We survey harbours and coastal seabeds for port authorities, and we lose days to weather when we tow sonar from a boat. We want a torpedo-shaped autonomous underwater vehicle that runs a stored mission alone, for our own crews and for marine stations with plain workshops.

1. Quantity: 20 a year.
2. Depth: 300 m in sea water, season after season.
3. Endurance: 8 hours at about 1.5 m/s on 1 kWh. Our chargers are for 25.2 V packs.
4. Size with everything fitted: at most 2.8 m long, 0.40 m wide and 0.48 m high, for our van racks. At most 70 kg in air.
5. Data: seabed images on both sides, speed over the bottom, depth, salinity and temperature.
6. At the surface it takes a satellite fix. The aerial's base must stand at least 90 mm above the hull's back.
7. Customers add up to 3 kg of their own instruments, kept dry, with a fused supply.
8. It hangs level from our bridle of two equal legs with 3/8 to 1/2 in shackles. Lifting load 1,200 N. The bow takes a 12 mm recovery line.
9. If the controller dies, the vehicle must start to rise within 2 minutes, even with 0.8 litre of water inside.
10. A deckhand must be able to stop the drives without any software.
11. Charging and download without opening the hull. Crews service it with hand tools.
12. Cost: aim for 45,000 euros each without instruments, and no more than 5,000 euros of tooling in all.

The maker is a small marine equipment firm. Its suppliers offer casting, welding, composites, printing, moulding, machining, sheet work, forging and electronics assembly.

**Design reasoning**

**What 300 m and eight hours ask for**

At 300 m the sea presses with 1,025 x 9.81 x 300 = 3.0 MPa. Eight hours on 1 kWh allows a mean draw of 125 W, and I budget 110 W. Computers, sonar, radio, modem and sensors add up to about 40 W, which leaves 70 W to drive the vehicle. At 1.5 m/s a 200 mm hull meets 0.5 x 1,025 x 1.5² x 0.0314 = 36 N times its drag coefficient. I take 0.4 with tower and fins, so 14.5 N, or 22 W of useful work. The drive can be under a third efficient and still make the range.

The diameter comes from the batteries. A 250 Wh pack is 116 x 80 mm, 141 mm across its corners. A 160 mm hull with a 5 mm wall has a 150 mm bore, so the pack would sit dead centre with 4.5 mm at the corners and do nothing to keep the vehicle upright. At 200 mm the four packs hang with their middles 26 mm below the axis, which helps keep the vehicle upright, and the looms run over their lids. Length comes out at 2,500 mm.

**Three tubes that come apart**

The longest tube is 790 mm between its ring frames. Collapse pressure is about 2.6 E (t/D)^2.5 / (L/D). With 6 mm of 6061-T6 that is 7.1 MPa, 2.3 times the load. With 4 mm it is 2.6 MPa, and the tube would fold before 300 m. Stainless steel of equal stiffness would need about 4 mm, and three such tubes would weigh 32 kg against 16 kg. That breaks the 70 kg limit and sinks the vehicle. So the hull is aluminium tube: 430, 790 and 400 mm long.

A single long tube would save seals, but every repair would mean drawing out the whole chassis. I join sections over 35 mm spigots with two O-rings each and eight M5 screws on the wet side of the seals. The tube mouths are 2 mm wider than the 190 mm seal bores, so the rings pass under the screw holes uncut. Pressure closes the joints; at the surface and on deck the screws hold them together.

Aft and middle tubes are drawn stock, turned only at their ends. The forward tube carries aerial, strobe, acoustic modem and Doppler log. They need blind threads, or a seal land above a thread, so it is 14 mm thick there. The nose floods, feels no depth, and can be a 4 mm shell in sintered PA12. At 20 a year, moulds for nose, fins, fairing and propeller would eat the tooling budget, so all of these are printed.

**Getting torque through the skin**

A running seal on the propeller shaft would face 3 MPa all day and wear. I use a magnetic coupling: a motor-driven cup of magnets turns outside a titanium can, and a wet magnet inside it turns the propeller shaft. The can's wall is 1.5 mm, so its hoop stress is 3.0 x 15 / 1.5 = 30 MPa. Its flat end is 3 mm thick and sees at most 1.24 x 3.0 x (15 / 3)² = 93 MPa, about a third of what titanium grade 2 stands. The coupling slips at 2.5 N m, above the motor's 2 N m peak, so only the jolt of a jammed propeller should make it slip. With a propeller half efficient, cruising takes about 0.4 N m at 1,000 rpm; the motor gives 1.2 N m lasting. Barrier and stern tube are titanium because the water standing in them would pit aluminium.

The fins turn slowly through ±25 degrees, so plain O-rings will do for them. Four servos, one per fin, would be simplest, but they cost twice as much and opposite fins could disagree. Instead each pair shares one servo through a link and a yoke that bows round the stern tube. This has a second benefit: the sea pushes each 12 mm shaft inward with 3.0 x 113 = 340 N, and in a shared yoke the two pushes cancel and add no friction.

A rudder fin has about 0.012 m² outside the hull. Stalled at 1.5 m/s, with a lift coefficient of 1, it carries 14 N at mid-chord, 50 mm behind the shaft. That is 1.4 N m for the pair; the elevators need about 1.2 N m. The servo holds 1.1 N m and peaks at 3.2, so it can move stalled fins but not hold them there for long; the controller's time limit for that is still to be set. At peak torque and full travel the 16 mm cranks load a link with about 270 N; the longer brass link, 175 mm of 7 x 3 mm, buckles at about 530 N. A 100 N knock on an elevator's tip puts about 100 MPa into its 316 shaft.

**Coming home when the electronics don't**

A ballast pump needs power and a working controller. A dropped weight needs only a small battery and a timer of its own. A steel cone of 1.16 kg hangs in the nose and weighs 9.9 N in water, enough to lift 0.98 litre of flooding. It hangs on a wire that corrodes through when 24 V is put on it. A solenoid latch would need a moving part that stays free for years in salt water. A primary battery of its own feeds the wire and a timer. If the controller's heartbeat stops for 30 s, the timer fires. The wire needs 16 C; through 56 ohm of sea water that is 16 x 56 / 24 = 37 s on paper, and I allow up to 60 s.

For the deckhand there is a magnet key on the back. It closes a reed switch that alone feeds the main switch; pull the lanyard and the drives stop.

**Inside, and in what order**

Each tube's equipment sits on a chassis bolted at its aft end, with tapered pins that find the next ring, or the bulkhead, as the hull closes. Trays are laser-cut 5052. The customer's 3 kg go into a dry tray under the computers, with a 2 A fused socket; until then three 1 kg plates ride there. Looms have plugs at the tube mouths and 100 to 150 mm of slack. A capped socket on the back takes charge and data.

Assembly runs from the tail forward: fin seals and yokes into the open housing, then the drive, the cones, and each chassis with its tube slid over it. The bulkhead closes the hull for a vacuum test; nose, weight, fins and propeller follow. Fins and propeller come off with hex keys.

**Checking against the request**

- Depth: to be tested. The longest tube has 2.3 times the load in hand on paper, but that leaves out its flats and holes. Season after season isn't shown: 316 shafts can pit under seals and in standing water, so they need a long soak in the sea, or titanium.
- Endurance: 1,000 / 110 = 9.1 h on paper, from 25.2 V packs to suit the chargers; draw and speed are to be tested.
- Size: 2,500 mm long, 360 mm over the elevators, 427 mm from lower rudder to tower top; 2,800, 400 and 480 allowed. Met.
- Mass: my budget is 58.5 kg; ballasted for sea water it rises about 7 %, to some 62.5 kg. Met on paper, to be weighed.
- Data: sonar arrays on both flanks, Doppler log, depth and water sensors. Met.
- Aerial base: 103 mm above the back, 90 asked. Met. The satellite fix is to be tested afloat.
- Payload, dry and fused: met.
- Lifting: lugs at 1,030 and 1,350 mm straddle the expected balance point at 1,190 mm, with 17 mm eyes. Even if one lug takes all 1,200 N in a straight pull, its two M6 bolts see 30 MPa. With bridle legs at 45 degrees the worse bolt sees (300 + 600 x 19 / 36) / 20.1 = 31 MPa; 316 yields at about 200. Met; level hang to be tested. The bow eye is 20 mm wide: met.
- Rise within 2 minutes: up to 90 s expected, to be timed in a tank. Flooding of 0.8 litre: met at neutral trim, with 0.98 litre lifted. The spare is 0.3 % of the vehicle's weight, so lighter water needs fresh trim.
- Stop without software; charging and download closed; hand tools: met.
- Volume: every process suits 20 a year without dedicated moulds.
- Cost: not costed; quotes must be set against 45,000 euros each and 5,000 of tooling before release. Stock tube, printed shapes, standard servos and drive parts shared by both fin pairs serve it.

Some weak spots stay open. The centre of mass lies only about 13 mm under the centre of buoyancy, so the motor's lasting 1.2 N m would heel the vehicle some 9 degrees; every fin is set off by 1 degree against that. The burn wire works only in salt water: above 90 x 24 / 16 = 135 ohm, as in a brackish harbour, it misses the 2 minutes. The buyer must name the least salinity; if that is too low, the release must change. The two yokes pass each other by under 2 mm on their stops, an estimate to check at first assembly. The yoke squares have 0.08 mm of play, about half a degree each way at the fin. And the stern tube's wet end sits in aluminium, which relies on the zinc ring; how long that lasts must be worked out.

design.py (build123d, millimetres) builds the pieces and their assembly, and ends with product, the parts list, where each made piece names the folder of its shop programs. Its other words: bodies: what moves as one, the first standing still; joins: how the copies of a body hold; joints: a tree, each at 0 in the pose drawn; holds_by: the pair that keeps a setting, or hand, or load; stops: copies that meet at the end of a range; loops: pins that close a linkage; order: each copy with the way it comes from, and how far; show: about six seconds of the product at work; comes_out: pulls right out; carries: the load of its use; yearly: how many are made in a year; spec: the ratings, loads, sizes and flows of such a product; drives: what moves each axis; tools: tool points with their payload; balances: it walks, flies, swims or balances; harnesses: wires and cables with their ends, holds and runs, cut to length. Part 1 of 4:

FILE: design.py
"""Torpedo-shaped survey AUV: 2,500 x 200 mm, 300 m, 1 kWh. x runs forward from the spinner, z up."""
import math
from collections import namedtuple

from build123d import *


# ---------------------------------------------------------------- hull
LENGTH, HULL_D = 2500, 200
HULL_R = HULL_D / 2
AXIS_Z = 155  # the lower rudder's tip stands on z = 0
X_TAIL, X_AFT_RING, X_FORE_RING, X_BULKHEAD = 480, 910, 1700, 2100  # seams
WALL, FORE_WALL, THICK_FROM = 6, 14, 170  # the forward tube is thicker where it takes blind threads
SEAL_BORE, SPIGOT, SPIGOT_PLAY = 190, 35, 0.08  # ISO 286 H8/f7
SPIGOT_BORE, LIP_BORE, LIP_FROM = 162, 172, (13, 18)  # a spigot is thick under its screws and thinner under its seals
CORD, GLAND_DEPTH, GLAND_W, GLANDS = 3.53, 2.8, 4.8, (16, 25)  # ISO 3601-2 glands, from the seam
SCREW_ROW, JOINT_SCREWS = 8, 8  # on the wet side of the seals
MOUTH, MOUTH_STEP, MOUTH_RAMP = 13, 2, 2.2  # a wider mouth lets the seals pass under the screw holes
WEB, WEB_BORE = 10, 130  # ring frame
KEY_ROW, KEY_D, KEY_L, KEY_IN, KEY_SLOT = 5, 4, 10, 6.5, 4.5  # a pin in each spigot clocks the tube
PRY_W, PRY_DEPTH, PRY_CORNER = 22, 2.5, 2.2  # notches for two levers, above and below at each end of a tube
EDGE, LEAD, SMALL_LEAD = 0.5, (2, 0.7), (1, 0.4)  # broken edge; 20 degree lead-ins, along and across
PLAY = 0.04  # pilots and small seal lands, off the shaft
SUNK = 0.2  # countersunk heads lie this far under the skin
BOND_SCREW, BOND_BORE, BOND_D, BOND_RISE = 3, 5.3, 9.8, 0.4  # one screw of each row, on the belly, has a DIN 6798 V washer, which lifts its head
SMALL_CORD, SMALL_GLAND_W, SMALL_GLAND_DEPTH, FACE_GLAND_DEPTH = 1.5, 2, 1.25, 1.15
PORT_D, PORT_LAND, PORT_THREAD, PORT_PITCH, PORT_STEM = 20, 6, 16, 1, 18  # M16 x 1 port under a seal bore
PORT_GLAND, PORT_RELIEF, LONG_STEM = 2.2, 2, 27  # a long stem takes a lock nut, or brings its socket through the bulkhead

# ---------------------------------------------------------------- nose
BAND, COLLAR, COLLAR_BORE, COLLAR_ROW = 8, 20, 166, 12  # bulkhead's rim and the nose's seat
BULKHEAD_DRY, BULKHEAD_WET = -10, 14  # its two faces, from the seam
X_NOSE, X_EYE = X_BULKHEAD + BAND, 2420
NOSE_ARC, NOSE_ANGLE, NOSE_WALL = 400, 14, 4
EYE_D, EYE_FROM_TIP, EYE_SPIGOT_D, EYE_SPIGOT = 20, 30, 60, 20
EYE_POCKET_D, EYE_POCKET = 48, 34
EYE_SCREW_SEAT = 38.4  # a screw from below keeps the eye from unscrewing
TIE_ROD_D, TIE_ROD_IN = 8, 14
TIE_ROD = X_EYE - EYE_SPIGOT + EYE_POCKET - X_BULKHEAD - BULKHEAD_WET + 2 * TIE_ROD_IN
RELEASE_DROP, RELEASE_D, RELEASE_FLAT, RELEASE_THREAD, RELEASE_FLANGE, RELEASE_PCD = 32, 36, 13, 11, 8, 48
HEAD_D, HEAD_H, HEAD_BORE, HEAD_ROOF, HEAD_WINDOW = 38, 36, 26.4, 18, (18, 14)  # the release's head: its rim is the weight's seat, and the sea flows through it
SENSOR_PLUG, RELEASE_PLUG = "JST GH 4", "JST XA 2"  # both latch
BULKHEAD_PORTS = {"depth": (0, 45), "water": (58, 14), "spare": (-45, 8), "release": (0, -RELEASE_DROP)}  # y, z
BOW_ANODE = (-38, 48)
X_DROP, DROP_D, DROP_H, DROP_SEAT, DROP_NUT_D, DROP_BORE, WELL_GAP, WELL_WALL = 2180, (52, 82), 44, 22, 17, 10, 1.5, 3  # a cone in a flared well
DROP_SPIGOT_D, DROP_SPIGOT, DROP_POCKET = (26, 24), 3, 16  # tapered, so that it can't wedge as the weight leaves
EJECTOR_D, EJECTOR_WIRE, EJECTOR_L, EJECTOR_FREE = 19, 1.4, 20, 40  # 24 N on a weight of 10 N in water
SEATING_D, SEATING_WIRE, SEATING_L, SEATING_FREE = 14, 2, 12, 16.5  # 120 N, the burn wire's only load, keep the weight seated to 5 g
BURN_WIRE_D, BURN_WIRE, BURN_BARE = 0.8, 10, 1  # the bare 0.5 mm3 take 16 C: at 24 V, 30 to 60 s in 42 to 56 ohm of sea water
CAGE_D, CAGE_WINDOW, CAGE_COLLAR, CAGE_HEXAGON, CAGE_GUIDE, CAGE_THREAD = 14, 8, 2, 13, 9, 8
STUD_SQUARE, STUD_D, STUD_THREAD, STUD_END = 6, 9, 6, 43
STUD_SHOULDER = DROP_SEAT + SEATING_L
DUCT, DUCT_WALL = [(2160, 28), (2230, 28), (2250, 16), (2390, 16)], 2  # x, bore: leads the oncoming water over the probe
X_DRAIN = 2133
VENTS, VENT_D = (2150, 2380), 6  # flooding holes

# ---------------------------------------------------------------- fittings on the hull
X_TOWER, TOWER_H, TOWER_NOSE, TOWER_TAIL, TOWER_T = 1967, 172, 27, 39, 37
PLINTH_H, PLINTH_NOSE, PLINTH_TAIL, PLINTH_T = 13, 42, 50, 57
MAST_SEAT, MAST_FLANGE_D, MAST_FLANGE, MAST_PCD = 97.5, 50, 6, 40
MAST_D, MAST_H, MAST_BORE, FAIRING_ROW = 30, 80, 5, 45
RADOME_BORE, RADOME_H, RADOME_SPIGOT, RADOME_ROW = 22, 90, 26, 5
RADOME_MOUTH_D, RADOME_MOUTH = 23.6, 8.5  # the screw holes pass clear over the seals
RADOME_CORD, RADOME_GLANDS, RADOME_GLAND_W, RADOME_GLAND_D = 2.65, (12, 18), 3.6, 18
X_STROBE, STROBE_SEAT, STROBE_D, STROBE_MAST_H, STROBE_H = 1892, 98.5, 30, 98, 22
STROBE_ROOM, STROBE_BORE = 70, 8
X_VACUUM, VACUUM_SEAT = X_STROBE, STROBE_SEAT  # on the belly, in the lee of the Doppler log
X_MODEM, MODEM_SEAT, MODEM_D, MODEM_H = 2046, 97, 46, 30
DOPPLER_SEAT, DOPPLER_D, DOPPLER_H, DOPPLER_PCD, DOPPLER_GRIP, DOPPLER_SEAL = 95.5, 70, 28, 59, 11, 40
X_AFT_LUG, X_SWITCH, LUG_SEAT, LUG_L, LUG_H, LUG_CORNER = 1030, 1130, 99, 58, 36, 6
X_BALANCE = 1190  # the centres of mass and buoyancy
X_FORE_LUG = 2 * X_BALANCE - X_AFT_LUG  # in the hull's yellow; the vehicle hangs level on a bridle of equal legs
X_BLOCKS = (X_AFT_LUG, X_SWITCH, X_FORE_LUG)
LUG_W, LUG_EYE_D, LUG_EYE_Z, LUG_BOLTS, LUG_SEAL = 16, 17, 19, 36, 8  # for a 3/8 to 1/2 in shackle, RR-C-271
SWITCH_W, SWITCH_H, MAGNET_D, MAGNET_L, MAGNET_GLAND = 22, 31, 14, 28, 5  # seat of the magnet key
SADDLE_L, SADDLE_W, SADDLE_T, WASHER_T, PORT_WASHER_W = 64, 24, 8, 5, 32
X_PORT, PORT_SEAT, CAP_D, CAP_H = 640, 98.3, 66, 14
SOCKET_D, SOCKET_FLANGE, SOCKET_SEAL, CAP_SEAL, CAP_THREAD, CAP_PITCH, CAP_BORE = 34, 3, 22, 28, 24, 1.5, 9
X_ARRAY, ARRAY_L, ARRAY_W, ARRAY_H, ARRAY_ANGLE = 1200, 420, 28, 11, 120
ARRAY_STEMS, ARRAY_SEAT, ARRAY_PAD_D, ARRAY_STEM, ARRAY_THREAD, ARRAY_SEAL = 220, 99.2, 22, 17, 10, 14

# ---------------------------------------------------------------- tail
TAIL_ARC, TAIL_ANGLE = 1000, 15
X_STERN, X_FIN_HOUSING, X_CONE = 64, 150, 268
CONE_BORE, CONE_KEY, FIN_ROOM_D, FIN_MOUTH_D = 144, -5, 76, 118
STERN_THREAD, STERN_PITCH, STERN_PILOT_D, STERN_PILOT, STERN_SPIGOT = 48, 1.5, 50, 4, 18
X_RUDDER, X_ELEVATOR = 212, 180  # the yokes clear each other on their stops
RUDDER_SEAT, ELEVATOR_SEAT, FIN_FACE_D = 59.5, 51, 30  # spot faces of the seal blocks
FIN_RANGE, FIN_STOP = 25, 30  # the servos' travel, and the hard stops beyond it
FIN_THICKNESS, FIN_GAP, FIN_HEEL = 0.14, 2, 42  # NACA 0014; root gap; the heels clear each other
RUDDER_ROWS = [(30, 37, -107), (75, 31, -107), (118, 14, -107), (155, -19, -107)]  # span, leading edge, trailing edge
ELEVATOR_ROWS = [(30, 54, -92), (80, 46, -92), (130, 32, -92), (180, 8, -92)]
FIN_SET = 1  # every fin is set off so many degrees, and so rolls the hull against the propeller's torque at any speed
FIN_SHAFT_D, FIN_SHAFT_OUT, FIN_FLAT_L, FIN_SCREW_AT = 12, 52, 34, 36  # from the spot face; 100 N on a tip makes 100 MPa
FIN_NECK_D, FIN_RAMP = 11, (14, 16)  # flats and screw hole pass inside the seals, which then climb a turned ramp
FIN_COLLAR_D, FIN_SQUARE, YOKE_SQUARE, SQUARE_LEAD = 16, 9, 8, 1
FIN_SCREW_SEAT, SQUARE_PLAY = 7.2, 0.08
FIN_FLAT = (FIN_SQUARE - SQUARE_PLAY) / 2
BLOCK_D, BLOCK_THREAD, BLOCK_L, BLOCK_BORE, FIN_GLANDS, FIN_GLAND_D = 26, 22, 20.5, 12.2, (7.5, 11.5), 14.4
BUSH_D, BUSH_L, BUSH_PROUD = 14, 6, 0.5  # ISO 3547; the inner one stands proud for the shaft's collar
YOKE_T, YOKE_IN, YOKE_OUT, YOKE_BOW, ARM_T = 12, 14, 25, 7, 6
CRANK, LINK_T, LINK_W, LINK_EYE, LINK_PIN = 16, 3, 7, 9, 4
YOKE_REACH = 23  # of tiller and bow alike
YOKE_SWING = round(YOKE_REACH * math.sin(math.radians(FIN_STOP)) + YOKE_T / 2 * math.cos(math.radians(FIN_STOP)), 1)
FIN_WALL = X_ELEVATOR - YOKE_SWING - X_FIN_HOUSING  # the housing's aft wall stops the elevator's yoke both ways
X_RUDDER_STOP, RUDDER_STOP_D = X_RUDDER + YOKE_SWING, 54  # a shoulder of the stern tube stops the rudder's
X_SERVO, SERVO_Y, SERVO_Z = 350, 42, 7
SERVO_L, SERVO_W, SERVO_OFFSET, SERVO_HOLES = 40.4, 20, 10.1, (49.5, 10)  # standard servo case
BRACKET_T, BRACKET_L, BRACKET_OUT, BRACKET_SCREWS = 8, 64, 61, (42, 54.5)

# ---------------------------------------------------------------- propeller drive
PROP_PITCH, SPINNER_L, HUB_L, HUB_D = 120, 26, 30, (30, 42)
BLADE_ROWS = [(12, 24, 7), (30, 32, 5.5), (46, 34, 4.2), (62, 28, 3.2), (74, 19, 2.4), (80, 10, 1.8)]  # radius, chord, thickness
SHAFT_D, SHAFT_BODY_D, X_SHAFT, SLEEVE_L, SLEEVE_D, PIN_D, PIN_L = 10, 12, 22, 18, 14, 3, 20
BEARING_W, WET_BEARING_D, MOTOR_BEARING_D, MOTOR_SHAFT_D = 8, 26, 28, 12  # ISO 15: 6000 and 6001
BEARING_GRIP = 0.004  # ISO 286 k5 under the inner rings
CIRCLIP_T, CIRCLIP_GROOVE = 1.2, (1.3, 27.2)  # DIN 472, 26 mm
TUBE_D, TUBE_BORE, TUBE_HEAD_D, TUBE_HEAD, TUBE_GLANDS = 20, 14, 58, 26, (6, 14)
PLATE_D, PLATE_T, PLATE_PILOT, PLATE_PCD, NOTCH_W, NOTCH_Y = 140, 8, 3, 129, 8, 37
BARRIER_SEAT_D, BARRIER_SEAT, BARRIER_GLANDS, BARRIER_PCD = 38, 13, (3.5, 8), 47
BARRIER_D, BARRIER_BORE, BARRIER_L, BARRIER_FLANGE, BARRIER_END = 33, 30, 51, 5, 3
OUTER_MAGNET = (52.1, 48.3, 25.9, 16)  # body and neck, diameter and length
INNER_MAGNET = (28, 38.6, 19.1, 11.9)
MOUNT_D, MOUNT_BORE, MOUNT_L, MOUNT_FLAT, MOUNT_PCD, MOUNT_FLANGE = 80, 56, 80, 31, 68, 10
MOTOR_D, MOTOR_L, MOTOR_FLANGE_D, MOTOR_FLANGE, MOTOR_PCD, MOTOR_FLOOR = 82, 43, 102, 5, 91, 7
STATOR_D, STATOR_L, STATOR_AT, AIR_GAP_D, WINDING, ROTOR_BORE = 70, 18, 14, 51, 5, 40
COVER_T, COVER_PILOT, COVER_PCD, LEAD_R = 10, 2, 76, 29.5
ANODE_T, ANODE_PCD = 6, 35
X_HUB_FACE = SPINNER_L + HUB_L
X_THRUST = X_HUB_FACE + SLEEVE_L
X_PLATE = X_CONE + SPIGOT - PLATE_PILOT
X_MOUNT = X_PLATE + PLATE_T
X_MOTOR = X_MOUNT + MOUNT_L
X_TUBE = X_FIN_HOUSING - STERN_SPIGOT + 2
X_WET_BEARING = X_PLATE - BARRIER_SEAT - 1 - BEARING_W
X_INNER_MAGNET = X_WET_BEARING + BEARING_W + SLEEVE_L
X_OUTER_MAGNET = X_MOUNT + 10.5
X_DRIVE_PIN, X_INNER_PIN, X_OUTER_PIN = X_HUB_FACE - 3.5, X_INNER_MAGNET + 6, X_MOTOR - 13

# ---------------------------------------------------------------- chassis and electrics
RAIL, RAIL_GAP, FRAME_T, FRAME_PCD, TRAY_T, TRAY_INSET, STANDOFF, STANDOFF_D = 12, 1, 5, 175, 3, 7, 10, 4.2
TRAY_RAIL, BATTERY_RAIL, KEEL = (66, -30), (71, -15), (0, -74)  # y, z
X_AFT_RAIL, X_BATTERY_RAIL, X_FORE_RAIL = X_TAIL + SPIGOT + FRAME_T, X_AFT_RING + WEB / 2, X_FORE_RING + WEB / 2
TRAY_RAIL_L = X_AFT_RING - WEB / 2 - RAIL_GAP - X_AFT_RAIL
BATTERY_RAIL_L = X_FORE_RING - WEB / 2 - RAIL_GAP - X_BATTERY_RAIL
TRAY_Z, BATTERY_TRAY_Z = TRAY_RAIL[1] + RAIL / 2, KEEL[1] + RAIL / 2
BOARD_Z, BOARD_T = TRAY_Z + STANDOFF, 1.6
TRAY_SCREWS, POST_SCREWS = (28, 356), (100, 200)  # along a rail
Post = namedtuple("Post", "width thickness height heel foot top")
LOOM_POST, REED_POST = Post(10, 1.5, 38, 7, 14, 22), Post(20, 3, 137, 9, 14, 44)
X_REED_POST, X_REED, REED, REED_HOLES = 1152, X_SWITCH - 22, (23, 14, 6), 14  # beside the key's axis, 3 mT lie along the reed, which closes at 1.5
Trough = namedtuple("Trough", "length half depth brim")  # outside the walls; from under the floor to the top of the brims
TROUGH_T, X_BAY, BAY_Z, BAY_SCREWS = 2, 704, -78, (56, 184, 312)  # the payload bay under the aft tray
BAY = Trough(300, 50, TRAY_Z - RAIL - BAY_Z, TRAY_RAIL[0] + RAIL / 2)
BAY_GRID, BAY_WEIGHT = (50, 30), (94, 90, 15)  # three weights of 1 kg stand in for the payload
X_TROUGH, TROUGH_SCREWS = (X_AFT_RING + X_FORE_RING) / 2, range(-345, 346, 138)
TROUGH = Trough(716, 63, BATTERY_RAIL[1] + RAIL / 2 + TROUGH_T - BATTERY_TRAY_Z, BATTERY_RAIL[0] + RAIL / 2)
X_PACKS, PACK_L, PACK_W, PACK_H, PACK_FOOT, PACK_HOLES = (1030, 1246, 1412, 1578), 140, 116, 80, 4, 152
PACK_Z = BATTERY_TRAY_Z + TROUGH_T
BRIDGE_X, BRIDGE_Y, BRIDGE_H = 52, 26, 5  # tie bridges on a pack's lid
TRIM_L, TRIM_W, TRIM_T, TRIM_PITCH, TRIM_SCREW, TRIM_GAP = 50, 30, 15, 54, 8, 0.5  # 175 g each, on either side of the keel
*TRIM_STATIONS, X_FORE_SKID = [x + k * TRIM_PITCH for x in X_PACKS for k in (-1, 0, 1)]
X_TRIM = TRIM_STATIONS[1:7]  # as trimmed for sea water
X_SKIDS, SKID_T, SKID_W, SKID_GAP, SKID_LEAD, SKID_SCREWS = (1128, X_FORE_SKID), 32, 60, 0.5, 3, 12
X_KEEL_PROBES, KEEL_PROBE, PROBE_PIN_D, PROBE_GAP = (976, 1600), (20, 10, 8), 1.5, 1.5  # one at each end of the battery bay; the pins end just over the bilge
STACK, HOLE_INSET = 15.24, 4  # PC/104 stacking height
PC104, PC104_HOLES = (95.89, 90.17), [(5.08, 5.08), (5.08, 85.09), (90.81, 8.89), (90.81, 82.55)]  # PC/104 board, and its holes from one corner
ANGLE, ANGLE_SCREW, SMA_Z = Post(14, 1.5, 28, 7, 14, 0), (BAY_SCREWS[-1], -TRAY_RAIL[0]), 19  # holds the antenna's socket toward the hull's mouth
SMA_D, SMA_PITCH, SMA_ENDS, SMA_HEXAGON, SMA_NUT = 6.35, 0.706, (-9, 13), 8, 2  # IEC 61169-15, 1/4-36 UNS
X_LEAD_HOLE, LEAD_HOLE_D = 1954, 20  # the Doppler log's lead comes up through the tray

Unit = namedtuple("Unit", "x y length width height sockets")  # sockets: name: (plug, x, y)
UNITS = {  # on standoffs
    "Motor driver": Unit(580, 32, 76, 48, 18, {"phases": ("MR30", -22, 8), "hall": ("JST GH 5", -22, -10), "control": ("JST GH 4", 4, -12), "supply": ("XT30", 22, 8)}),
    "Tail controller": Unit(584, -27, 100, 60, BOARD_T, {"J1": ("JST VH 4", 42, -11), "J2": ("JST XH 4", 38, 14), "J3": ("JST VH 3", -42, 11), "J4": ("JST VH 3", -42, -11),
                                                         "J5": ("JST XH 2", -4, 23)}),
    "Control computer": Unit(698, 0, *PC104, 10, {}),
    "Power board": Unit(826, 0, 136, 104, BOARD_T, {"J1": ("XT30", 56, 38), "J2": ("XT30", 43, 38), "J3": ("XT30", 30, 38), "J4": ("XT30", 17, 38), "J5": ("XT30", 60, 4), "J6": ("XT30", -52, 38),
                                                    "J7": ("JST VH 4", -52, -38), "J8": ("JST XH 4", -52, -20), "J9": ("JST XH 4", 58, -14), "J10": ("JST XH 4", -52, -4), "J11": ("JST XH 2", 58, -32),
                                                    "J12": ("JST PH 4", 43, -17), "J13": ("JST PH 2", 41, -34)}),
    "Sonar processor": Unit(1772, 0, 90, 84, 26, {"port": ("JST XH 2", -26, 24), "starboard": ("JST XH 2", -26, -24), "data": ("JST GH 4", 10, -24), "supply": ("JST XH 3", 26, 24),
                                                  "radio": ("JST GH 4", 26, -6)}),
    "Backup battery": Unit(1849, 0, 48, 92, 24, {"out": ("JST XH 3", 0, 14)}),
    "Radio unit": Unit(1910, 26, 62, 48, 14, {"aerial": ("SMA", -10, 0), "data": ("JST GH 4", 14, 0), "network": ("JST GH 4", 2, -14)}),
    "Attitude unit": Unit(1910, -28, 50, 42, 16, {"data": ("JST GH 4", 6, 0)}),
    "Sensor board": Unit(2022, 0, 112, 104, BOARD_T, {"J1": ("JST XH 4", -46, -36), "J2": ("JST XH 3", -46, 36), "J3": ("JST XH 3", -46, 20), "J4": ("JST XH 4", -46, 2), "J5": ("JST XH 4", -46, -17),
                                                      "J6": ("JST XH 4", 16, -22), "J7": ("JST XH 4", 16, 0), "J8": ("JST XH 2", 16, 22),
                                                      "J9": ("JST XH 4", 36, 30), "J10": ("JST XH 4", 36, 8), "J11": (RELEASE_PLUG, 44, -14),
                                                      "J12": ("JST XA 2", -6, -43), "J13": ("JST PH 4", 49, 16)}),
}
LOGGER = UNITS["Control computer"]._replace(sockets={"bus": ("JST XH 4", 32, -28), "sonar": ("JST GH 4", 32, -8), "service": ("JST GH 4", 32, 14)})
RELEASE_BATTERY = UNITS["Backup battery"]._replace(height=32, sockets={"out": ("JST XA 2", 0, 14)})  # hangs under the tray, on the backup battery's standoffs
SOCKET_H = 6
PLUGS = {"MR30": (11.7, 5.5), "XT30": (10.2, 5.2), "JST GH 4": (6.2, 4.2), "JST GH 5": (7.5, 4.2), "JST XA 2": (7.3, 6.4), "JST XH 2": (7.3, 5.7), "JST XH 3": (9.8, 5.7), "JST XH 4": (12.3, 5.7), "SMA": (4.4, 4.4)}

COARSE = {3: 0.5, 4: 0.7, 5: 0.8, 6: 1, 8: 1.25}  # ISO 261
CLEARANCE = {3: 3.4, 4: 4.5, 5: 5.5, 6: 6.6}  # ISO 273
TAP_DRILL = {3: 2.5, 4: 3.3, 5: 4.2, 6: 5, 8: 6.8}
BASE = (Align.CENTER, Align.CENTER, Align.MIN)
TOP = (Align.CENTER, Align.CENTER, Align.MAX)
FORE, AFT = Rot(0, 90, 0), Rot(0, -90, 0)  # turn z to point that way
SIDES = (1, -1)


# ================================================================ places and features
def sin(a):
    return math.sin(math.radians(a))


def cos(a):
    return math.cos(math.radians(a))


def station(x, y=0, z=0):
    return Pos(x, y, AXIS_Z + z)


def up(z):
    return Pos(0, 0, z)


def radial(x, r, angle=0, lean=0):
    """On a hull at radius r, angle round from the top, z pointing out; lean tips it aft."""
    return Rot(angle, 0, 0) * Pos(x, 0, r) * Rot(0, -lean, 0)


def row(x, r, count=JOINT_SCREWS, lean=0):
    return [radial(x, r, (k + 0.5) * 360 / count, lean) for k in range(count)]


def circle(place, pcd, count=4, start=45):
    return [place * Rot(0, 0, start + k * 360 / count) * Pos(pcd / 2, 0, 0) for k in range(count)]


def around(z, r, angles):
    """Round an upright mast, z pointing out."""
    return [Rot(0, 0, a) * Pos(r, 0, z) * FORE for a in angles]


def taper(run, arc, angle):
    """Radius at a run from the parallel body: an arc that goes over into a cone."""
    on_arc = min(run, arc * sin(angle))
    return HULL_R - arc + math.sqrt(arc**2 - on_arc**2) - (run - on_arc) * sin(angle) / cos(angle)


def tail_r(x):
    return taper(X_TAIL - x, TAIL_ARC, TAIL_ANGLE)


def nose_r(x):
    return taper(x - X_NOSE - COLLAR, NOSE_ARC, NOSE_ANGLE)


Via = namedtuple("Via", "along d")  # a point in the middle of an arc


def section(outline, axis):
    """Half section of a round piece from corners (along, diameter) or (along, diameter, chamfer)."""
    spots = [Vector(p[0], p[1] / 2) for p in outline]
    points = []
    for k, (corner, here) in enumerate(zip(outline, spots)):
        if len(corner) == 2:
            points.append((here, isinstance(corner, Via)))
            continue
        along, across = corner[2] if isinstance(corner[2], tuple) else (corner[2], corner[2])
        for other in (spots[k - 1], spots[(k + 1) % len(spots)]):
            way = (other - here).normalized()
            points.append((here + way * (along if abs(way.X) > abs(way.Y) else across), False))
    points.append(points[0])
    with BuildSketch(Plane.XY if axis == Axis.X else Plane.ZX) as half:
        with BuildLine():
            for k, ((a, skip), (b, via)) in enumerate(zip(points, points[1:])):
                if via:
                    ThreePointArc(a, b, points[k + 2][0])
                elif not skip:
                    Line(a, b)
        make_face()
    return half.sketch


def turn(outline, axis=Axis.X, mode=Mode.ADD):
    revolve(section(outline, axis), axis, mode=mode)


def groove(start, width, d0, d1, axis=Axis.X):
    turn([(start, d0), (start + width, d0), (start + width, d1), (start, d1)], axis, Mode.SUBTRACT)


def hull_glands(seam, way, bore):
    for at in GLANDS:
        groove(seam + way * at, way * GLAND_W, bore - 2 * GLAND_DEPTH, bore + 1)


def mouth(seam, way, bore):
    """Corners of a seal bore, from the seam inward."""
    return [(seam, bore + MOUTH_STEP, EDGE), (seam + way * MOUTH, bore + MOUTH_STEP), (seam + way * (MOUTH + MOUTH_RAMP), bore)]


def spigot(seam, way, bore):
    """Corners of what goes into it, from the seam to the tip."""
    step, root, d = seam + way * (MOUTH - 0.2), bore + MOUTH_STEP - 2 * SPIGOT_PLAY, bore - SPIGOT_PLAY
    return [(seam, root), (step, root, 0.3), (step, d), (seam + way * SPIGOT, d, LEAD)]


def cut_round(places, outline, mode=Mode.SUBTRACT):
    with BuildPart(mode=Mode.PRIVATE) as cutter:
        turn(outline, Axis.Z)
    with Locations(*places):
        add(cutter.part, mode=mode)


def face_gland(places, bore):
    """Groove for a 1.5 mm O-ring in a face that looks along each place's z."""
    outer = bore + 2 * SMALL_GLAND_W
    cut_round(places, [(0, bore), (0, outer), (-FACE_GLAND_DEPTH, outer), (-FACE_GLAND_DEPTH, bore)])


Holes = namedtuple("Holes", "places d depth thread sink reamed blind", defaults=(0, 0, False, False))


def tapped(places, thread, depth, blind=True):
    return Holes(places, TAP_DRILL[thread], depth, thread, blind=blind)


def cleared(places, screw, depth, sunk=None):
    """Clearance holes; sunk: countersunk for an ISO 10642 head that lies so far down."""
    return Holes(places, CLEARANCE[screw], depth, sink=0 if sunk is None else round(2.24 * screw + 2 * sunk, 2))


def drilled_depth(holes):
    return holes.depth + (1.5 * COARSE[holes.thread] + 0.1 if holes.thread and holes.blind else 0)


def drill(*sets):
    for h in sets:
        deep, entry = drilled_depth(h), h.thread or h.d
        outline = [(0.5, 0), (0.5, h.sink + 1), ((h.d - h.sink) / 2, h.d)] if h.sink else [(0.5, 0), (0.5, entry)]
        outline += [(-h.depth, entry), (-h.depth, h.d), (-deep, h.d)] if deep > h.depth else [(-deep, entry)]
        cut_round(h.places, outline + [(-deep - 0.3 * h.d * h.blind, 0)])


def spot_face(places, d):
    with Locations(*places):
        Cylinder(d / 2, 10, align=BASE, mode=Mode.SUBTRACT)


def port(places, depth, land=PORT_LAND, d=PORT_D, thread=PORT_THREAD):
    """Seal bore with a 30 degree lead-in, and the thread below it."""
    below = [(-land, thread), (-depth, thread)] if land < depth else []
    cut_round(places, [(0, 0), (0, d + 1), (-0.87, d), (-land, d), *below, (-depth, 0)])


def port_stem(length=PORT_STEM, d=PORT_D, thread=PORT_THREAD, land=PORT_LAND - 0.2):
    """What goes into a port, below z = 0: seal land, gland, relief and thread."""
    turn([(0, 0), (0, d - PLAY), (-land, d - PLAY, 0.4), (-land, thread), (-length, thread, 0.8), (-length, 0)], Axis.Z)
    groove(-PORT_GLAND, -SMALL_GLAND_W, d - 2 * SMALL_GLAND_DEPTH, d, Axis.Z)
    groove(-land, -PORT_RELIEF, thread - 1.5 * PORT_PITCH, d, Axis.Z)


def hexagon(across, z, height, mode=Mode.ADD):
    with BuildSketch(Plane.XY.offset(z), mode=Mode.PRIVATE) as outline:
        RegularPolygon(across / 2, 6, major_radius=False)
    extrude(outline.sketch, amount=height, mode=mode)


def rail_ends(x, facing, *rails):
    return [Pos(x, s * y, z) * facing for y, z in rails for s in (SIDES if y else (0,))]


def corners(unit):
    """Its four mounting holes."""
    if (unit.length, unit.width) == PC104:
        return [Pos(x - unit.length / 2, unit.width / 2 - y) for x, y in PC104_HOLES]
    return [Pos(a * (unit.length / 2 - HOLE_INSET), b * (unit.width / 2 - HOLE_INSET)) for a in SIDES for b in SIDES]


# ================================================================ pressure hull
AFT_L, MIDDLE_L, FORE_L = X_AFT_RING - X_TAIL, X_FORE_RING - X_AFT_RING, X_BULKHEAD - X_FORE_RING


def tube_holes(length):
    return cleared(row(SCREW_ROW, HULL_R) + row(length - SCREW_ROW, HULL_R), 5, 6, SUNK)


MOUTH_R = (SEAL_BORE + MOUTH_STEP) / 2


def spigot_holes(*rows):
    return tapped([p for x in rows for p in row(x, MOUTH_R)], 5, 9.5)


def key_place(seam, way, r=MOUTH_R, along=KEY_ROW):
    """A tube is keyed below at its aft end, and above at its front."""
    return radial(seam + way * along, r, 180 * (way > 0))


def key_holes(seam, *ways):
    return Holes([key_place(seam, way) for way in ways], KEY_D, KEY_IN, blind=True)


def lip(way):
    """Corners of a spigot's bore, from its tip inward."""
    return [(way * SPIGOT, LIP_BORE, EDGE), (way * LIP_FROM[1], LIP_BORE), (way * LIP_FROM[0], SPIGOT_BORE)]


def hull_tube(length, thick_from=None):
    bore, narrow, seat = HULL_D - 2 * WALL, HULL_D - 2 * FORE_WALL, SPIGOT + 0.5
    front = [(length - seat, narrow), (thick_from, narrow), (thick_from - 15, bore)] if thick_from else [(length - seat, bore)]
    turn([(0, HULL_D, EDGE), (length, HULL_D, EDGE), *mouth(length, -1, SEAL_BORE), (length - seat, SEAL_BORE), *front,
          (seat + MOUTH_RAMP, bore), (seat, SEAL_BORE), *reversed(mouth(0, 1, SEAL_BORE))])
    drill(tube_holes(length))
    with BuildSketch(*[radial(x, HULL_R, angle) for x in (0, length) for angle in (0, 180)]) as notches:
        RectangleRounded(2 * PRY_DEPTH, PRY_W, PRY_CORNER)
    with BuildSketch(key_place(0, 1, HULL_R, 0), key_place(length, -1, HULL_R, 0)) as slots:
        SlotCenterToCenter(2 * KEY_ROW + 1, KEY_SLOT)
    for cut in (notches, slots):
        extrude(cut.sketch, amount=-WALL, mode=Mode.SUBTRACT)


SERVICE_SEAT = radial(X_PORT - X_TAIL, PORT_SEAT)
SERVICE_HOLE = Holes([SERVICE_SEAT], PORT_THREAD + 0.5, WALL)


def make_aft_hull():
    with BuildPart() as tube:
        hull_tube(AFT_L)
        spot_face([SERVICE_SEAT], SOCKET_D + 2)
        drill(SERVICE_HOLE)
    return tube.part


LUG_SEATS = [radial(x - X_AFT_RING, LUG_SEAT) for x in X_BLOCKS]
LUG_HOLES = cleared([p * Pos(s * LUG_BOLTS / 2, 0) for p in LUG_SEATS for s in SIDES], 6, WALL)
ARRAY_SEATS = [radial(X_ARRAY - X_AFT_RING, ARRAY_SEAT, -s * ARRAY_ANGLE) for s in SIDES]
ARRAY_HOLES = Holes([p * Pos(s * ARRAY_STEMS / 2, 0) for p in ARRAY_SEATS for s in SIDES], ARRAY_THREAD + 0.5, WALL)


def make_middle_hull():
    with BuildPart() as tube:
        hull_tube(MIDDLE_L)
        with Locations(*LUG_SEATS):
            Box(LUG_L + 1, 2 * SWITCH_W, 5, align=BASE, mode=Mode.SUBTRACT)
        spot_face(ARRAY_HOLES.places, ARRAY_PAD_D + 2)
        drill(LUG_HOLES, ARRAY_HOLES)
    return tube.part


TOWER_PLACE = radial(X_TOWER - X_FORE_RING, MAST_SEAT)
STROBE_PLACE = radial(X_STROBE - X_FORE_RING, STROBE_SEAT)
MODEM_PLACE = radial(X_MODEM - X_FORE_RING, MODEM_SEAT)
DOPPLER_PLACE = radial(X_TOWER - X_FORE_RING, DOPPLER_SEAT, 180)
VACUUM_PLACE = radial(X_VACUUM - X_FORE_RING, VACUUM_SEAT, 180)
MAST_THREADS = tapped(circle(TOWER_PLACE, MAST_PCD), 4, 7.2)
DOPPLER_THREADS = tapped(circle(DOPPLER_PLACE, DOPPLER_PCD), 4, 6.1)
DOPPLER_HOLE = Holes([DOPPLER_PLACE], LEAD_HOLE_D, 11)


def make_forward_hull():
    with BuildPart() as tube:
        hull_tube(FORE_L, THICK_FROM)
        for place, d in ((TOWER_PLACE, MAST_FLANGE_D), (STROBE_PLACE, STROBE_D), (MODEM_PLACE, MODEM_D), (DOPPLER_PLACE, DOPPLER_D), (VACUUM_PLACE, STROBE_D)):
            spot_face([place], d + 2)
        port([STROBE_PLACE, MODEM_PLACE, VACUUM_PLACE], FORE_WALL)
        port([TOWER_PLACE], FORE_WALL, land=FORE_WALL)
        drill(MAST_THREADS, DOPPLER_THREADS, DOPPLER_HOLE)
    return tube.part


# The countersinks in the web's aft face take the screws of the rails ahead, or lead in the pins of those behind.
RING_HOLES = [spigot_holes(-SCREW_ROW, SCREW_ROW), key_holes(0, *SIDES), cleared(rail_ends(-WEB / 2, AFT, TRAY_RAIL, BATTERY_RAIL, KEEL), 5, WEB, SUNK)]


def make_joint_ring():
    end = [*spigot(0, 1, SEAL_BORE)[1:], *lip(1), (WEB / 2, SPIGOT_BORE), (WEB / 2, WEB_BORE, EDGE)]
    with BuildPart() as ring:
        turn(end + [(-p[0], *p[1:]) for p in reversed(end)])
        for way in SIDES:
            hull_glands(0, way, SEAL_BORE)
        drill(*RING_HOLES)
    return ring.part


COLLAR_D = HULL_D - 2 * NOSE_WALL
WET_PORTS = {name: Pos(BULKHEAD_WET, y, z) * FORE for name, (y, z) in BULKHEAD_PORTS.items()}
THREADED_PORTS = [place for name, place in WET_PORTS.items() if name != "release"]
BULKHEAD_T = BULKHEAD_WET - BULKHEAD_DRY
BOW_ANODE_PLACE = Pos(BULKHEAD_WET, *BOW_ANODE) * FORE
RELEASE_THREADS = tapped(circle(WET_PORTS["release"], RELEASE_PCD, 2, 90), 4, 9)
BULKHEAD_FACE_HOLES = [tapped([Pos(BULKHEAD_WET, 0) * FORE], TIE_ROD_D, TIE_ROD_IN + 2), tapped([BOW_ANODE_PLACE], 5, 10), RELEASE_THREADS]
BULKHEAD_HOLES = [spigot_holes(-SCREW_ROW), key_holes(0, -1), tapped(row(BAND + COLLAR_ROW, COLLAR_D / 2, 6), 4, 7.5),
                  Holes(rail_ends(BULKHEAD_DRY, AFT, TRAY_RAIL), CLEARANCE[5], 14, sink=12, blind=True)]


def make_front_bulkhead():
    seat = COLLAR_D - 0.6
    with BuildPart() as bulkhead:
        turn([(BULKHEAD_DRY, 0), (BULKHEAD_DRY, SPIGOT_BORE), *reversed(lip(-1)), *reversed(spigot(0, -1, SEAL_BORE)), (0, HULL_D, EDGE), (BAND, HULL_D, EDGE), (BAND, seat),
              (BAND + COLLAR, seat, 1), (BAND + COLLAR, COLLAR_BORE, EDGE), (BULKHEAD_WET, COLLAR_BORE), (BULKHEAD_WET, 0)])
        hull_glands(0, -1, SEAL_BORE)
        port(THREADED_PORTS, BULKHEAD_T)
        port([WET_PORTS["release"]], BULKHEAD_T, land=BULKHEAD_T)
        drill(*BULKHEAD_FACE_HOLES, *BULKHEAD_HOLES)
    return bulkhead.part


# ================================================================ flooded nose
NOSE_HOLES = cleared(row(COLLAR_ROW, HULL_R, 6), 4, 5, SUNK + 0.1)
EYE_SCREW = radial(X_EYE - EYE_SPIGOT / 2 - X_NOSE, EYE_SCREW_SEAT, 180)
WELL = radial(X_DROP - X_NOSE, RELEASE_DROP + RELEASE_FLAT, 180)
DUCT_AXIS = Pos(-X_NOSE, *BULKHEAD_PORTS["water"]) * FORE


def well(spare, top):
    flare = (DROP_D[1] - DROP_D[0]) / DROP_H
    return [(top, 0), *[(z, DROP_D[0] + flare * z + 2 * spare) for z in (top, DROP_H + 16)], (DROP_H + 16, 0)]


def duct(spare):
    return [(DUCT[0][0], 0), *[(x, d + 2 * spare) for x, d in DUCT], (DUCT[-1][0], 0)]


def make_nose_shell():
    length, knee = X_EYE - X_NOSE, COLLAR + NOSE_ARC * sin(NOSE_ANGLE)

    def skin(x, wall=0):
        return x, 2 * (nose_r(X_NOSE + x) - wall)

    with BuildPart() as shell:
        turn([(0, HULL_D), skin(COLLAR), Via(*skin(knee / 2)), skin(knee), skin(length), (length, EYE_SPIGOT_D, EDGE), (length - EYE_SPIGOT, EYE_SPIGOT_D), skin(length - EYE_SPIGOT, NOSE_WALL),
              skin(knee, NOSE_WALL), Via(*skin(knee / 2, NOSE_WALL)), (COLLAR + 1, COLLAR_D), (0, COLLAR_D, EDGE)])
        with BuildPart():
            for place, outline in ((WELL, well(WELL_GAP + WELL_WALL, 2)), (DUCT_AXIS, duct(DUCT_WALL))):
                cut_round([place], outline, Mode.ADD)
            turn([(COLLAR + 2, 0), *[skin(x, NOSE_WALL / 2) for x in (COLLAR + 2, knee / 2, 0.75 * knee, knee, length - EYE_SPIGOT)], (length - EYE_SPIGOT, 0)], mode=Mode.INTERSECT)
        cut_round([WELL], well(WELL_GAP, 0))
        cut_round([DUCT_AXIS], duct(0))
        drill(NOSE_HOLES, Holes([radial(X_DRAIN - X_NOSE, HULL_R, 180 + s * 15) for s in SIDES], VENT_D, 5))
        drill(Holes([radial(x - X_NOSE, nose_r(x) + 2) for x in VENTS], VENT_D, 10), cleared([EYE_SCREW], 4, 10, 0))
        spot_face([EYE_SCREW], 10.5)
    return shell.part


EYE_L = LENGTH - X_EYE
EYE_HOLE = Holes([radial(EYE_L - EYE_FROM_TIP, 30, 90)], EYE_D, 60)
EYE_THREAD = tapped([Pos(EYE_POCKET - EYE_SPIGOT, 0) * AFT], TIE_ROD_D, TIE_ROD_IN + 3)
EYE_LOCK = tapped([radial(-EYE_SPIGOT / 2, EYE_SPIGOT_D / 2, 180)], 4, 7, blind=False)


def make_tow_eye():
    tip = nose_r(LENGTH) * cos(NOSE_ANGLE) / (1 - sin(NOSE_ANGLE))  # the ball that ends the cone
    with BuildPart() as eye:
        turn([(EYE_POCKET - EYE_SPIGOT, 0), (EYE_POCKET - EYE_SPIGOT, EYE_POCKET_D), (-EYE_SPIGOT, EYE_POCKET_D, EDGE), (-EYE_SPIGOT, EYE_SPIGOT_D - 0.3, EDGE), (0, EYE_SPIGOT_D - 0.3),
              (0, 2 * nose_r(X_EYE)), (EYE_L - tip + tip * sin(NOSE_ANGLE), 2 * tip * cos(NOSE_ANGLE)), Via(EYE_L - tip + tip * sin(45), 2 * tip * cos(45)), (EYE_L, 0)])
        drill(EYE_HOLE, EYE_THREAD, EYE_LOCK)
    return eye.part


def make_drop_weight():
    with BuildPart() as weight:
        turn([(-DROP_SPIGOT, EJECTOR_D + 1, EDGE), (-DROP_SPIGOT, DROP_SPIGOT_D[1]), (0, DROP_SPIGOT_D[0]), (0, DROP_D[0]), (DROP_H - 2, DROP_D[1] - 1.4), (DROP_H, DROP_D[1] - 1.4, 1),
              (DROP_H, DROP_NUT_D, EDGE), (DROP_SEAT, DROP_NUT_D), (DROP_SEAT, DROP_BORE), (DROP_POCKET, DROP_BORE), (DROP_POCKET, EJECTOR_D + 1)], Axis.Z)
    return weight.part


# ================================================================ tower and fittings
MAST_GLANDS, MAST_FOOT = (PORT_GLAND, PORT_GLAND + 3.6), 10
MAST_TOP = MAST_H + RADOME_SPIGOT
RADOME_SCREWS, FAIRING_SCREWS = (45, 135, 225, 315), (90, 270)
MAST_HOLES = [cleared(circle(Rot(180, 0, 0), MAST_PCD), 4, MAST_FLANGE), tapped(around(MAST_H + RADOME_ROW, RADOME_MOUTH_D / 2, RADOME_SCREWS), 3, 6),
              tapped(around(FAIRING_ROW, MAST_D / 2, FAIRING_SCREWS), 4, 8.2)]
AERIAL_THREAD, AERIAL_STEM = 8, 8
AERIAL_HOLE = tapped([up(MAST_TOP)], AERIAL_THREAD, AERIAL_STEM + 2)


def make_antenna_mast():
    foot, neck, step = PORT_D - PLAY, RADOME_BORE - PLAY, (MAST_H + RADOME_MOUTH - 0.2, RADOME_MOUTH_D - 2 * SPIGOT_PLAY)
    with BuildPart() as mast:
        turn([(-MAST_FOOT, MAST_BORE), (-MAST_FOOT, foot, SMALL_LEAD), (0, foot), (0, MAST_FLANGE_D, EDGE), (MAST_FLANGE, MAST_FLANGE_D, EDGE), (MAST_FLANGE, MAST_D),
              (MAST_H, MAST_D), (MAST_H, step[1]), (*step, 0.3), (step[0], neck), (MAST_TOP, neck, LEAD), (MAST_TOP, MAST_BORE)], Axis.Z)
        for at in MAST_GLANDS:
            groove(-at, -SMALL_GLAND_W, PORT_D - 2 * SMALL_GLAND_DEPTH, PORT_D, Axis.Z)
        for at in RADOME_GLANDS:
            groove(MAST_H + at, RADOME_GLAND_W, RADOME_GLAND_D, RADOME_BORE, Axis.Z)
        drill(*MAST_HOLES, AERIAL_HOLE)
    return mast.part


RADOME_HOLES = cleared(around(RADOME_ROW, MAST_D / 2, RADOME_SCREWS), 3, 5, 2 * SUNK)


def make_antenna_cover():
    with BuildPart() as cover:
        turn([(0, RADOME_MOUTH_D, EDGE), (0, MAST_D), (RADOME_H, MAST_D, 2), (RADOME_H, 0), (RADOME_H - 6, 0), (RADOME_H - 6, RADOME_BORE),
              (RADOME_MOUTH + MOUTH_RAMP, RADOME_BORE), (RADOME_MOUTH, RADOME_MOUTH_D)], Axis.Z)
        drill(RADOME_HOLES)
    return cover.part


def strut(nose, tail, thickness):
    """Streamlined section: an elliptic front, and two arcs that meet in a blunt edge."""
    with BuildSketch() as shape:
        with BuildLine():
            for s in SIDES:
                TangentArc((0, s * thickness / 2), (-tail, s * 2), tangent=(-1, 0))
            Line((-tail, 2), (-tail, -2))
            Line((0, thickness / 2), (0, -thickness / 2))
        make_face()
        with BuildSketch():
            Ellipse(nose, thickness / 2)
            Rectangle(nose + 1, thickness + 2, align=(Align.MIN, Align.CENTER), mode=Mode.INTERSECT)
    return shape.sketch


FAIRING_HOLES = cleared(around(FAIRING_ROW, TOWER_T / 2, FAIRING_SCREWS), 4, 5, 2 * SUNK)


def make_tower_fairing():
    crown = HULL_R - MAST_SEAT
    with BuildPart() as tower:
        extrude(strut(PLINTH_NOSE, PLINTH_TAIL, PLINTH_T), amount=crown + PLINTH_H, dir=(0, 0, 1))
        fillet(tower.edges().group_by(Axis.Z)[-1], 1.8)
        extrude(strut(TOWER_NOSE, TOWER_TAIL, TOWER_T), amount=crown + TOWER_H, dir=(0, 0, 1))
        fillet(tower.edges().group_by(Axis.Z)[-1], 1.8)
        with Locations(up(-MAST_SEAT) * FORE):
            Cylinder(HULL_R + 0.3, 4 * PLINTH_TAIL, mode=Mode.SUBTRACT)
        cut_round([up(0)], [(0, 0), (0, MAST_FLANGE_D + 1), (MAST_FLANGE + 5, MAST_FLANGE_D + 1), (MAST_FLANGE + 5, MAST_D + 0.4, 1), (MAST_H + RADOME_H + 1.5, MAST_D + 0.4), (MAST_H + RADOME_H + 1.5, 0)])
        drill(FAIRING_HOLES, Holes([up(crown + TOWER_H)], 3, 6))  # the top hole lets the air out
    return tower.part


STROBE_SPANNER = Holes(around(10, STROBE_D / 2, (0, 180)), 4, 4, blind=True)


def make_strobe_mast():
    """The lamp screws into a port in its top, as the mast does into the hull."""
    with BuildPart() as mast:
        turn([(0, 0), (0, STROBE_D, EDGE), (STROBE_MAST_H, STROBE_D, EDGE), (STROBE_MAST_H, 0)], Axis.Z)
        port_stem(LONG_STEM)
        port([up(STROBE_MAST_H)], PORT_STEM + 1)
        Hole(STROBE_BORE / 2)
        drill(Holes([up(STROBE_MAST_H)], PORT_THREAD - PORT_PITCH, STROBE_ROOM), STROBE_SPANNER)
    return mast.part


LUG_THREADS = tapped([Pos(s * LUG_BOLTS / 2, 0) * Rot(180, 0, 0) for s in SIDES], 6, 14)
LUG_EYE = [Holes([Pos(0, s * LUG_W / 2, LUG_EYE_Z) * Rot(-s * 90, 0, 0)], LUG_EYE_D, LUG_W, sink=LUG_EYE_D + 2) for s in SIDES]
MAGNET_SEAT = Holes([up(SWITCH_H)], MAGNET_D, MAGNET_L + 0.5, sink=MAGNET_D + 2)
MAGNET_DRAIN = Holes([Pos(0, SWITCH_W / 2, 5) * Rot(-90, 0, 0)], 3, SWITCH_W)


def deck_block(width, height, *holes):
    with BuildPart() as block:
        Box(LUG_L, width, height, align=BASE)
        fillet(block.edges().filter_by(Axis.Y).group_by(Axis.Z)[-1], LUG_CORNER)
        drill(LUG_THREADS, *holes)
        face_gland(LUG_THREADS.places, LUG_SEAL)
    return block.part


def make_lifting_lug():
    return deck_block(LUG_W, LUG_H, *LUG_EYE)


def make_switch_block():
    return deck_block(SWITCH_W, SWITCH_H, MAGNET_SEAT, MAGNET_DRAIN)


def saddle(length, width, thickness, holes, wall=WALL):
    """Flat below, and curved on top to the bore of the hull."""
    bore = HULL_R - wall
    with BuildPart() as block:
        with BuildSketch(Plane.YZ):
            Rectangle(width, thickness + 1, align=(Align.CENTER, Align.MIN))
            with Locations((0, thickness - bore)):
                Circle(bore, mode=Mode.INTERSECT)
        extrude(amount=length / 2, both=True)
        drill(holes)
    return block.part

SADDLE_HOLES = cleared([Pos(s * LUG_BOLTS / 2, 0) * Rot(180, 0, 0) for s in SIDES], 6, SADDLE_T + 0.5)
ARRAY_WASHER_HOLE = Holes([Rot(180, 0, 0)], ARRAY_HOLES.d, WASHER_T + 0.5)
PORT_WASHER_HOLE = Holes([Rot(180, 0, 0)], SERVICE_HOLE.d, WASHER_T + 0.5)


def make_lug_saddle():
    return saddle(SADDLE_L, SADDLE_W, SADDLE_T, SADDLE_HOLES)


def make_array_saddle():
    return saddle(SADDLE_W, SADDLE_W, WASHER_T, ARRAY_WASHER_HOLE)


def make_port_saddle():
    return saddle(PORT_WASHER_W, PORT_WASHER_W, WASHER_T, PORT_WASHER_HOLE)


def make_stem_saddle():
    return saddle(PORT_WASHER_W, PORT_WASHER_W, WASHER_T, PORT_WASHER_HOLE, FORE_WALL)


CAP_SPANNER = Holes(circle(up(CAP_H), 38, 2, 90), 4, 4, blind=True)


def make_port_cap():
    with BuildPart() as cap:
        turn([(0, CAP_THREAD), (0, CAP_D, EDGE), (CAP_H, CAP_D, (7, 10)), (CAP_H, 0), (CAP_BORE, 0), (CAP_BORE, CAP_THREAD)], Axis.Z)
        groove(CAP_BORE, -2.5, CAP_THREAD - 1, CAP_THREAD + 0.5, Axis.Z)
        drill(CAP_SPANNER)
    return cap.part


# ================================================================ tail housings
def tail_skin(x, origin):
    return x - origin, 2 * tail_r(x)


CONE_LEAN = math.degrees(math.asin((X_TAIL - X_CONE - SCREW_ROW) / TAIL_ARC))
CONE_GRIP = (tail_r(X_CONE + SCREW_ROW) - (CONE_BORE + MOUTH_STEP) / 2) / cos(CONE_LEAN)
CONE_L = X_TAIL - X_CONE


def cone_row(origin):
    """One screw stands out of step, so that the cone goes on one way only."""
    places = row(X_CONE + SCREW_ROW - origin, tail_r(X_CONE + SCREW_ROW), lean=CONE_LEAN)
    return [Rot(CONE_KEY * (k == JOINT_SCREWS // 2), 0, 0) * place for k, place in enumerate(places)]


CONE_HOLES = [cleared(cone_row(X_CONE), 5, CONE_GRIP + 2, SUNK), spigot_holes(CONE_L + SCREW_ROW), key_holes(CONE_L, 1), tapped(circle(Pos(CONE_L + SPIGOT, 0) * FORE, FRAME_PCD), 4, 9)]
CONE_ROOM = [(CONE_L - 8, SPIGOT_BORE), (CONE_L - 26, 184), (CONE_L - 46, 184), (CONE_L - 86, 179), (SPIGOT + 32, SPIGOT_BORE), (SPIGOT + 5, CONE_BORE)]


def make_tail_cone():
    with BuildPart() as cone:
        turn([tail_skin(X_CONE, X_CONE), Via(*tail_skin(X_CONE + CONE_L / 2, X_CONE)), (CONE_L, HULL_D), *spigot(CONE_L, 1, SEAL_BORE),
              (CONE_L + SPIGOT, SPIGOT_BORE, EDGE), *CONE_ROOM, *reversed(mouth(0, 1, CONE_BORE))])
        hull_glands(CONE_L, 1, SEAL_BORE)
        drill(*CONE_HOLES)
    return cone.part


def fin_seats(x, seat, angle):
    return [radial(x, seat, angle), radial(x, seat, angle + 180)]


FIN_PORTS = fin_seats(X_RUDDER - X_FIN_HOUSING, RUDDER_SEAT, 0) + fin_seats(X_ELEVATOR - X_FIN_HOUSING, ELEVATOR_SEAT, -90)
FIN_HOUSING_L = X_CONE - X_FIN_HOUSING
FIN_HOUSING_HOLES = [tapped([p * up(0.6 - CONE_GRIP) for p in cone_row(X_FIN_HOUSING)], 5, 12), tapped(circle(Pos(FIN_HOUSING_L + SPIGOT, 0) * FORE, PLATE_PCD), 4, 9)]
FIN_PORT_DEPTH = 21


def make_fin_housing():
    knee, end, pilot = X_TAIL - TAIL_ARC * sin(TAIL_ANGLE), FIN_HOUSING_L + SPIGOT, STERN_PILOT_D - PLAY
    with BuildPart() as housing:
        turn([(-STERN_SPIGOT, TUBE_D, EDGE), (-STERN_SPIGOT, STERN_THREAD, 1.2), (-STERN_PILOT, STERN_THREAD), (-STERN_PILOT, pilot, EDGE), (0, pilot), tail_skin(X_FIN_HOUSING, X_FIN_HOUSING),
              tail_skin(knee, X_FIN_HOUSING), Via(*tail_skin((knee + X_CONE) / 2, X_FIN_HOUSING)), tail_skin(X_CONE, X_FIN_HOUSING), *spigot(FIN_HOUSING_L, 1, CONE_BORE),
              (end, FIN_MOUTH_D, EDGE), (end - 8, FIN_MOUTH_D), (X_ELEVATOR + 10 - X_FIN_HOUSING, FIN_ROOM_D), (FIN_WALL, FIN_ROOM_D), (FIN_WALL, TUBE_D, LEAD)])
        groove(-STERN_PILOT, -3, STERN_THREAD - 2.3, STERN_THREAD + 1)
        hull_glands(FIN_HOUSING_L, 1, CONE_BORE)
        spot_face(FIN_PORTS, FIN_FACE_D)
        port(FIN_PORTS, FIN_PORT_DEPTH, d=BLOCK_D, thread=BLOCK_THREAD)
        drill(*FIN_HOUSING_HOLES)
    return housing.part


STERN_L = X_FIN_HOUSING - X_STERN
X_FLOOD = 112  # holes that flood the stern tube and take a hook spanner
STERN_HOLES = [tapped(circle(AFT, ANODE_PCD, 2, 0), 3, 7.2), Holes([radial(X_FLOOD - X_STERN, tail_r(X_FLOOD), a, TAIL_ANGLE) for a in (-45, 135)], 5, 29)]


def make_stern_cone():
    """Screwed onto the fin housing with thread lock."""
    seat, shoulder = X_THRUST - X_STERN, WET_BEARING_D - 4
    with BuildPart() as cone:
        turn([tail_skin(X_STERN, X_STERN), tail_skin(X_FIN_HOUSING, X_STERN), (STERN_L, STERN_PILOT_D, EDGE), (STERN_L - STERN_PILOT - 1, STERN_PILOT_D), (STERN_L - STERN_PILOT - 1, STERN_THREAD),
              (STERN_L - STERN_SPIGOT - 5, STERN_THREAD), (STERN_L - STERN_SPIGOT - 5, shoulder), (seat + BEARING_W, shoulder), (seat + BEARING_W, WET_BEARING_D), (0, WET_BEARING_D, EDGE)])
        groove(STERN_L - STERN_SPIGOT - 5, 4, STERN_THREAD - 1, STERN_THREAD + 0.5)
        groove(seat, -CIRCLIP_GROOVE[0], shoulder, CIRCLIP_GROOVE[1])
        drill(*STERN_HOLES)
    return cone.part


# ================================================================ fins and their drives
def foil(plane, lead, trail, thickness, edge=1.2):
    """NACA four-digit section with a blunt trailing edge; it points toward the plane's +x."""
    side = []
    for u in (0.015, 0.06, 0.15, 0.3, 0.5, 0.75, 1):
        half = 5 * thickness * (0.2969 * math.sqrt(u) - 0.126 * u - 0.3516 * u**2 + 0.2843 * u**3 - 0.1036 * u**4)
        side.append((lead + (trail - lead) * u, half + u * edge / 2))
    with BuildSketch(plane) as shape:
        with BuildLine():
            skin = Spline(*reversed(side), (lead, 0), *[(x, -y) for x, y in side])
            Line(skin @ 1, skin @ 0)
        make_face()
    return shape.sketch


FIN_SCREW = Pos(0, -FIN_SCREW_SEAT, FIN_SCREW_AT) * Rot(90, 0, 0)


def flats(r, z):
    """The four sides of the square that a fin sits on."""
    return [Rot(0, 0, a) * Pos(0, -r, z) for a in range(0, 360, 90)]


def fin(rows, x, seat):
    """All-moving fin about its shaft, z = 0 at the seal block."""
    with BuildPart() as blade:
        loft([foil(Plane(up(span - seat) * Rot(0, 0, -FIN_SET)), lead, trail, FIN_THICKNESS * (lead - trail)) for span, lead, trail in rows])
        split(bisect_by=Plane(up(tail_r(x) + FIN_GAP - seat) * Rot(0, -TAIL_ANGLE, 0)))
        split(bisect_by=Plane.XY.offset(FIN_HEEL - seat))
        with BuildPart(mode=Mode.SUBTRACT):
            Cylinder(FIN_SHAFT_D / 2 + 0.1, FIN_SHAFT_OUT + 0.5, align=BASE)
            with Locations(*flats(FIN_FLAT + 0.12, FIN_SHAFT_OUT - FIN_FLAT_L + 0.5)):
                Box(FIN_SHAFT_D, 2, FIN_FLAT_L, align=(Align.CENTER, Align.MAX, Align.MIN), mode=Mode.SUBTRACT)
        drill(cleared([FIN_SCREW], 3, FIN_SCREW_SEAT, 0))
        spot_face([FIN_SCREW], 8)
    return blade.part


def make_rudder_fin():
    return fin(RUDDER_ROWS, X_RUDDER, RUDDER_SEAT)


def make_elevator_fin():
    return fin(ELEVATOR_ROWS, X_ELEVATOR, ELEVATOR_SEAT)


FIN_SHAFT_THREAD = tapped([Pos(0, -FIN_FLAT, FIN_SCREW_AT) * Rot(90, 0, 0)], 3, FIN_FLAT + FIN_SHAFT_D / 2, blind=False)
SQUARE_L, FIN_COLLAR = YOKE_OUT - YOKE_IN - 1, -BLOCK_L - BUSH_PROUD - 0.2


def fin_shaft(seat):
    """The collar lies between the yoke and the seal block, and so keeps the shaft in."""
    d, collar, yoke = FIN_SHAFT_D - PLAY, FIN_COLLAR, YOKE_OUT - seat
    with BuildPart() as shaft:
        turn([(yoke, 0), (yoke, FIN_COLLAR_D), (collar, FIN_COLLAR_D, 0.3), (collar, d), (FIN_RAMP[0], d), (FIN_RAMP[1], FIN_NECK_D),
              (FIN_SHAFT_OUT, FIN_NECK_D, SMALL_LEAD), (FIN_SHAFT_OUT, 0)], Axis.Z)
        with Locations(up(yoke)):
            Box(YOKE_SQUARE - SQUARE_PLAY, YOKE_SQUARE - SQUARE_PLAY, SQUARE_L, align=TOP)
        chamfer(shaft.edges().group_by(Axis.Z)[0], SQUARE_LEAD)
        with Locations(*flats(FIN_FLAT, FIN_SHAFT_OUT)):
            Box(FIN_SHAFT_D, 2, FIN_FLAT_L, align=(Align.CENTER, Align.MAX, Align.MAX), mode=Mode.SUBTRACT)
        drill(FIN_SHAFT_THREAD)
    return shaft.part


def make_rudder_shaft():
    return fin_shaft(RUDDER_SEAT)


def make_elevator_shaft():
    return fin_shaft(ELEVATOR_SEAT)


BLOCK_SPANNER = Holes(circle(up(0), 18.6), 2.5, 3.5, blind=True)
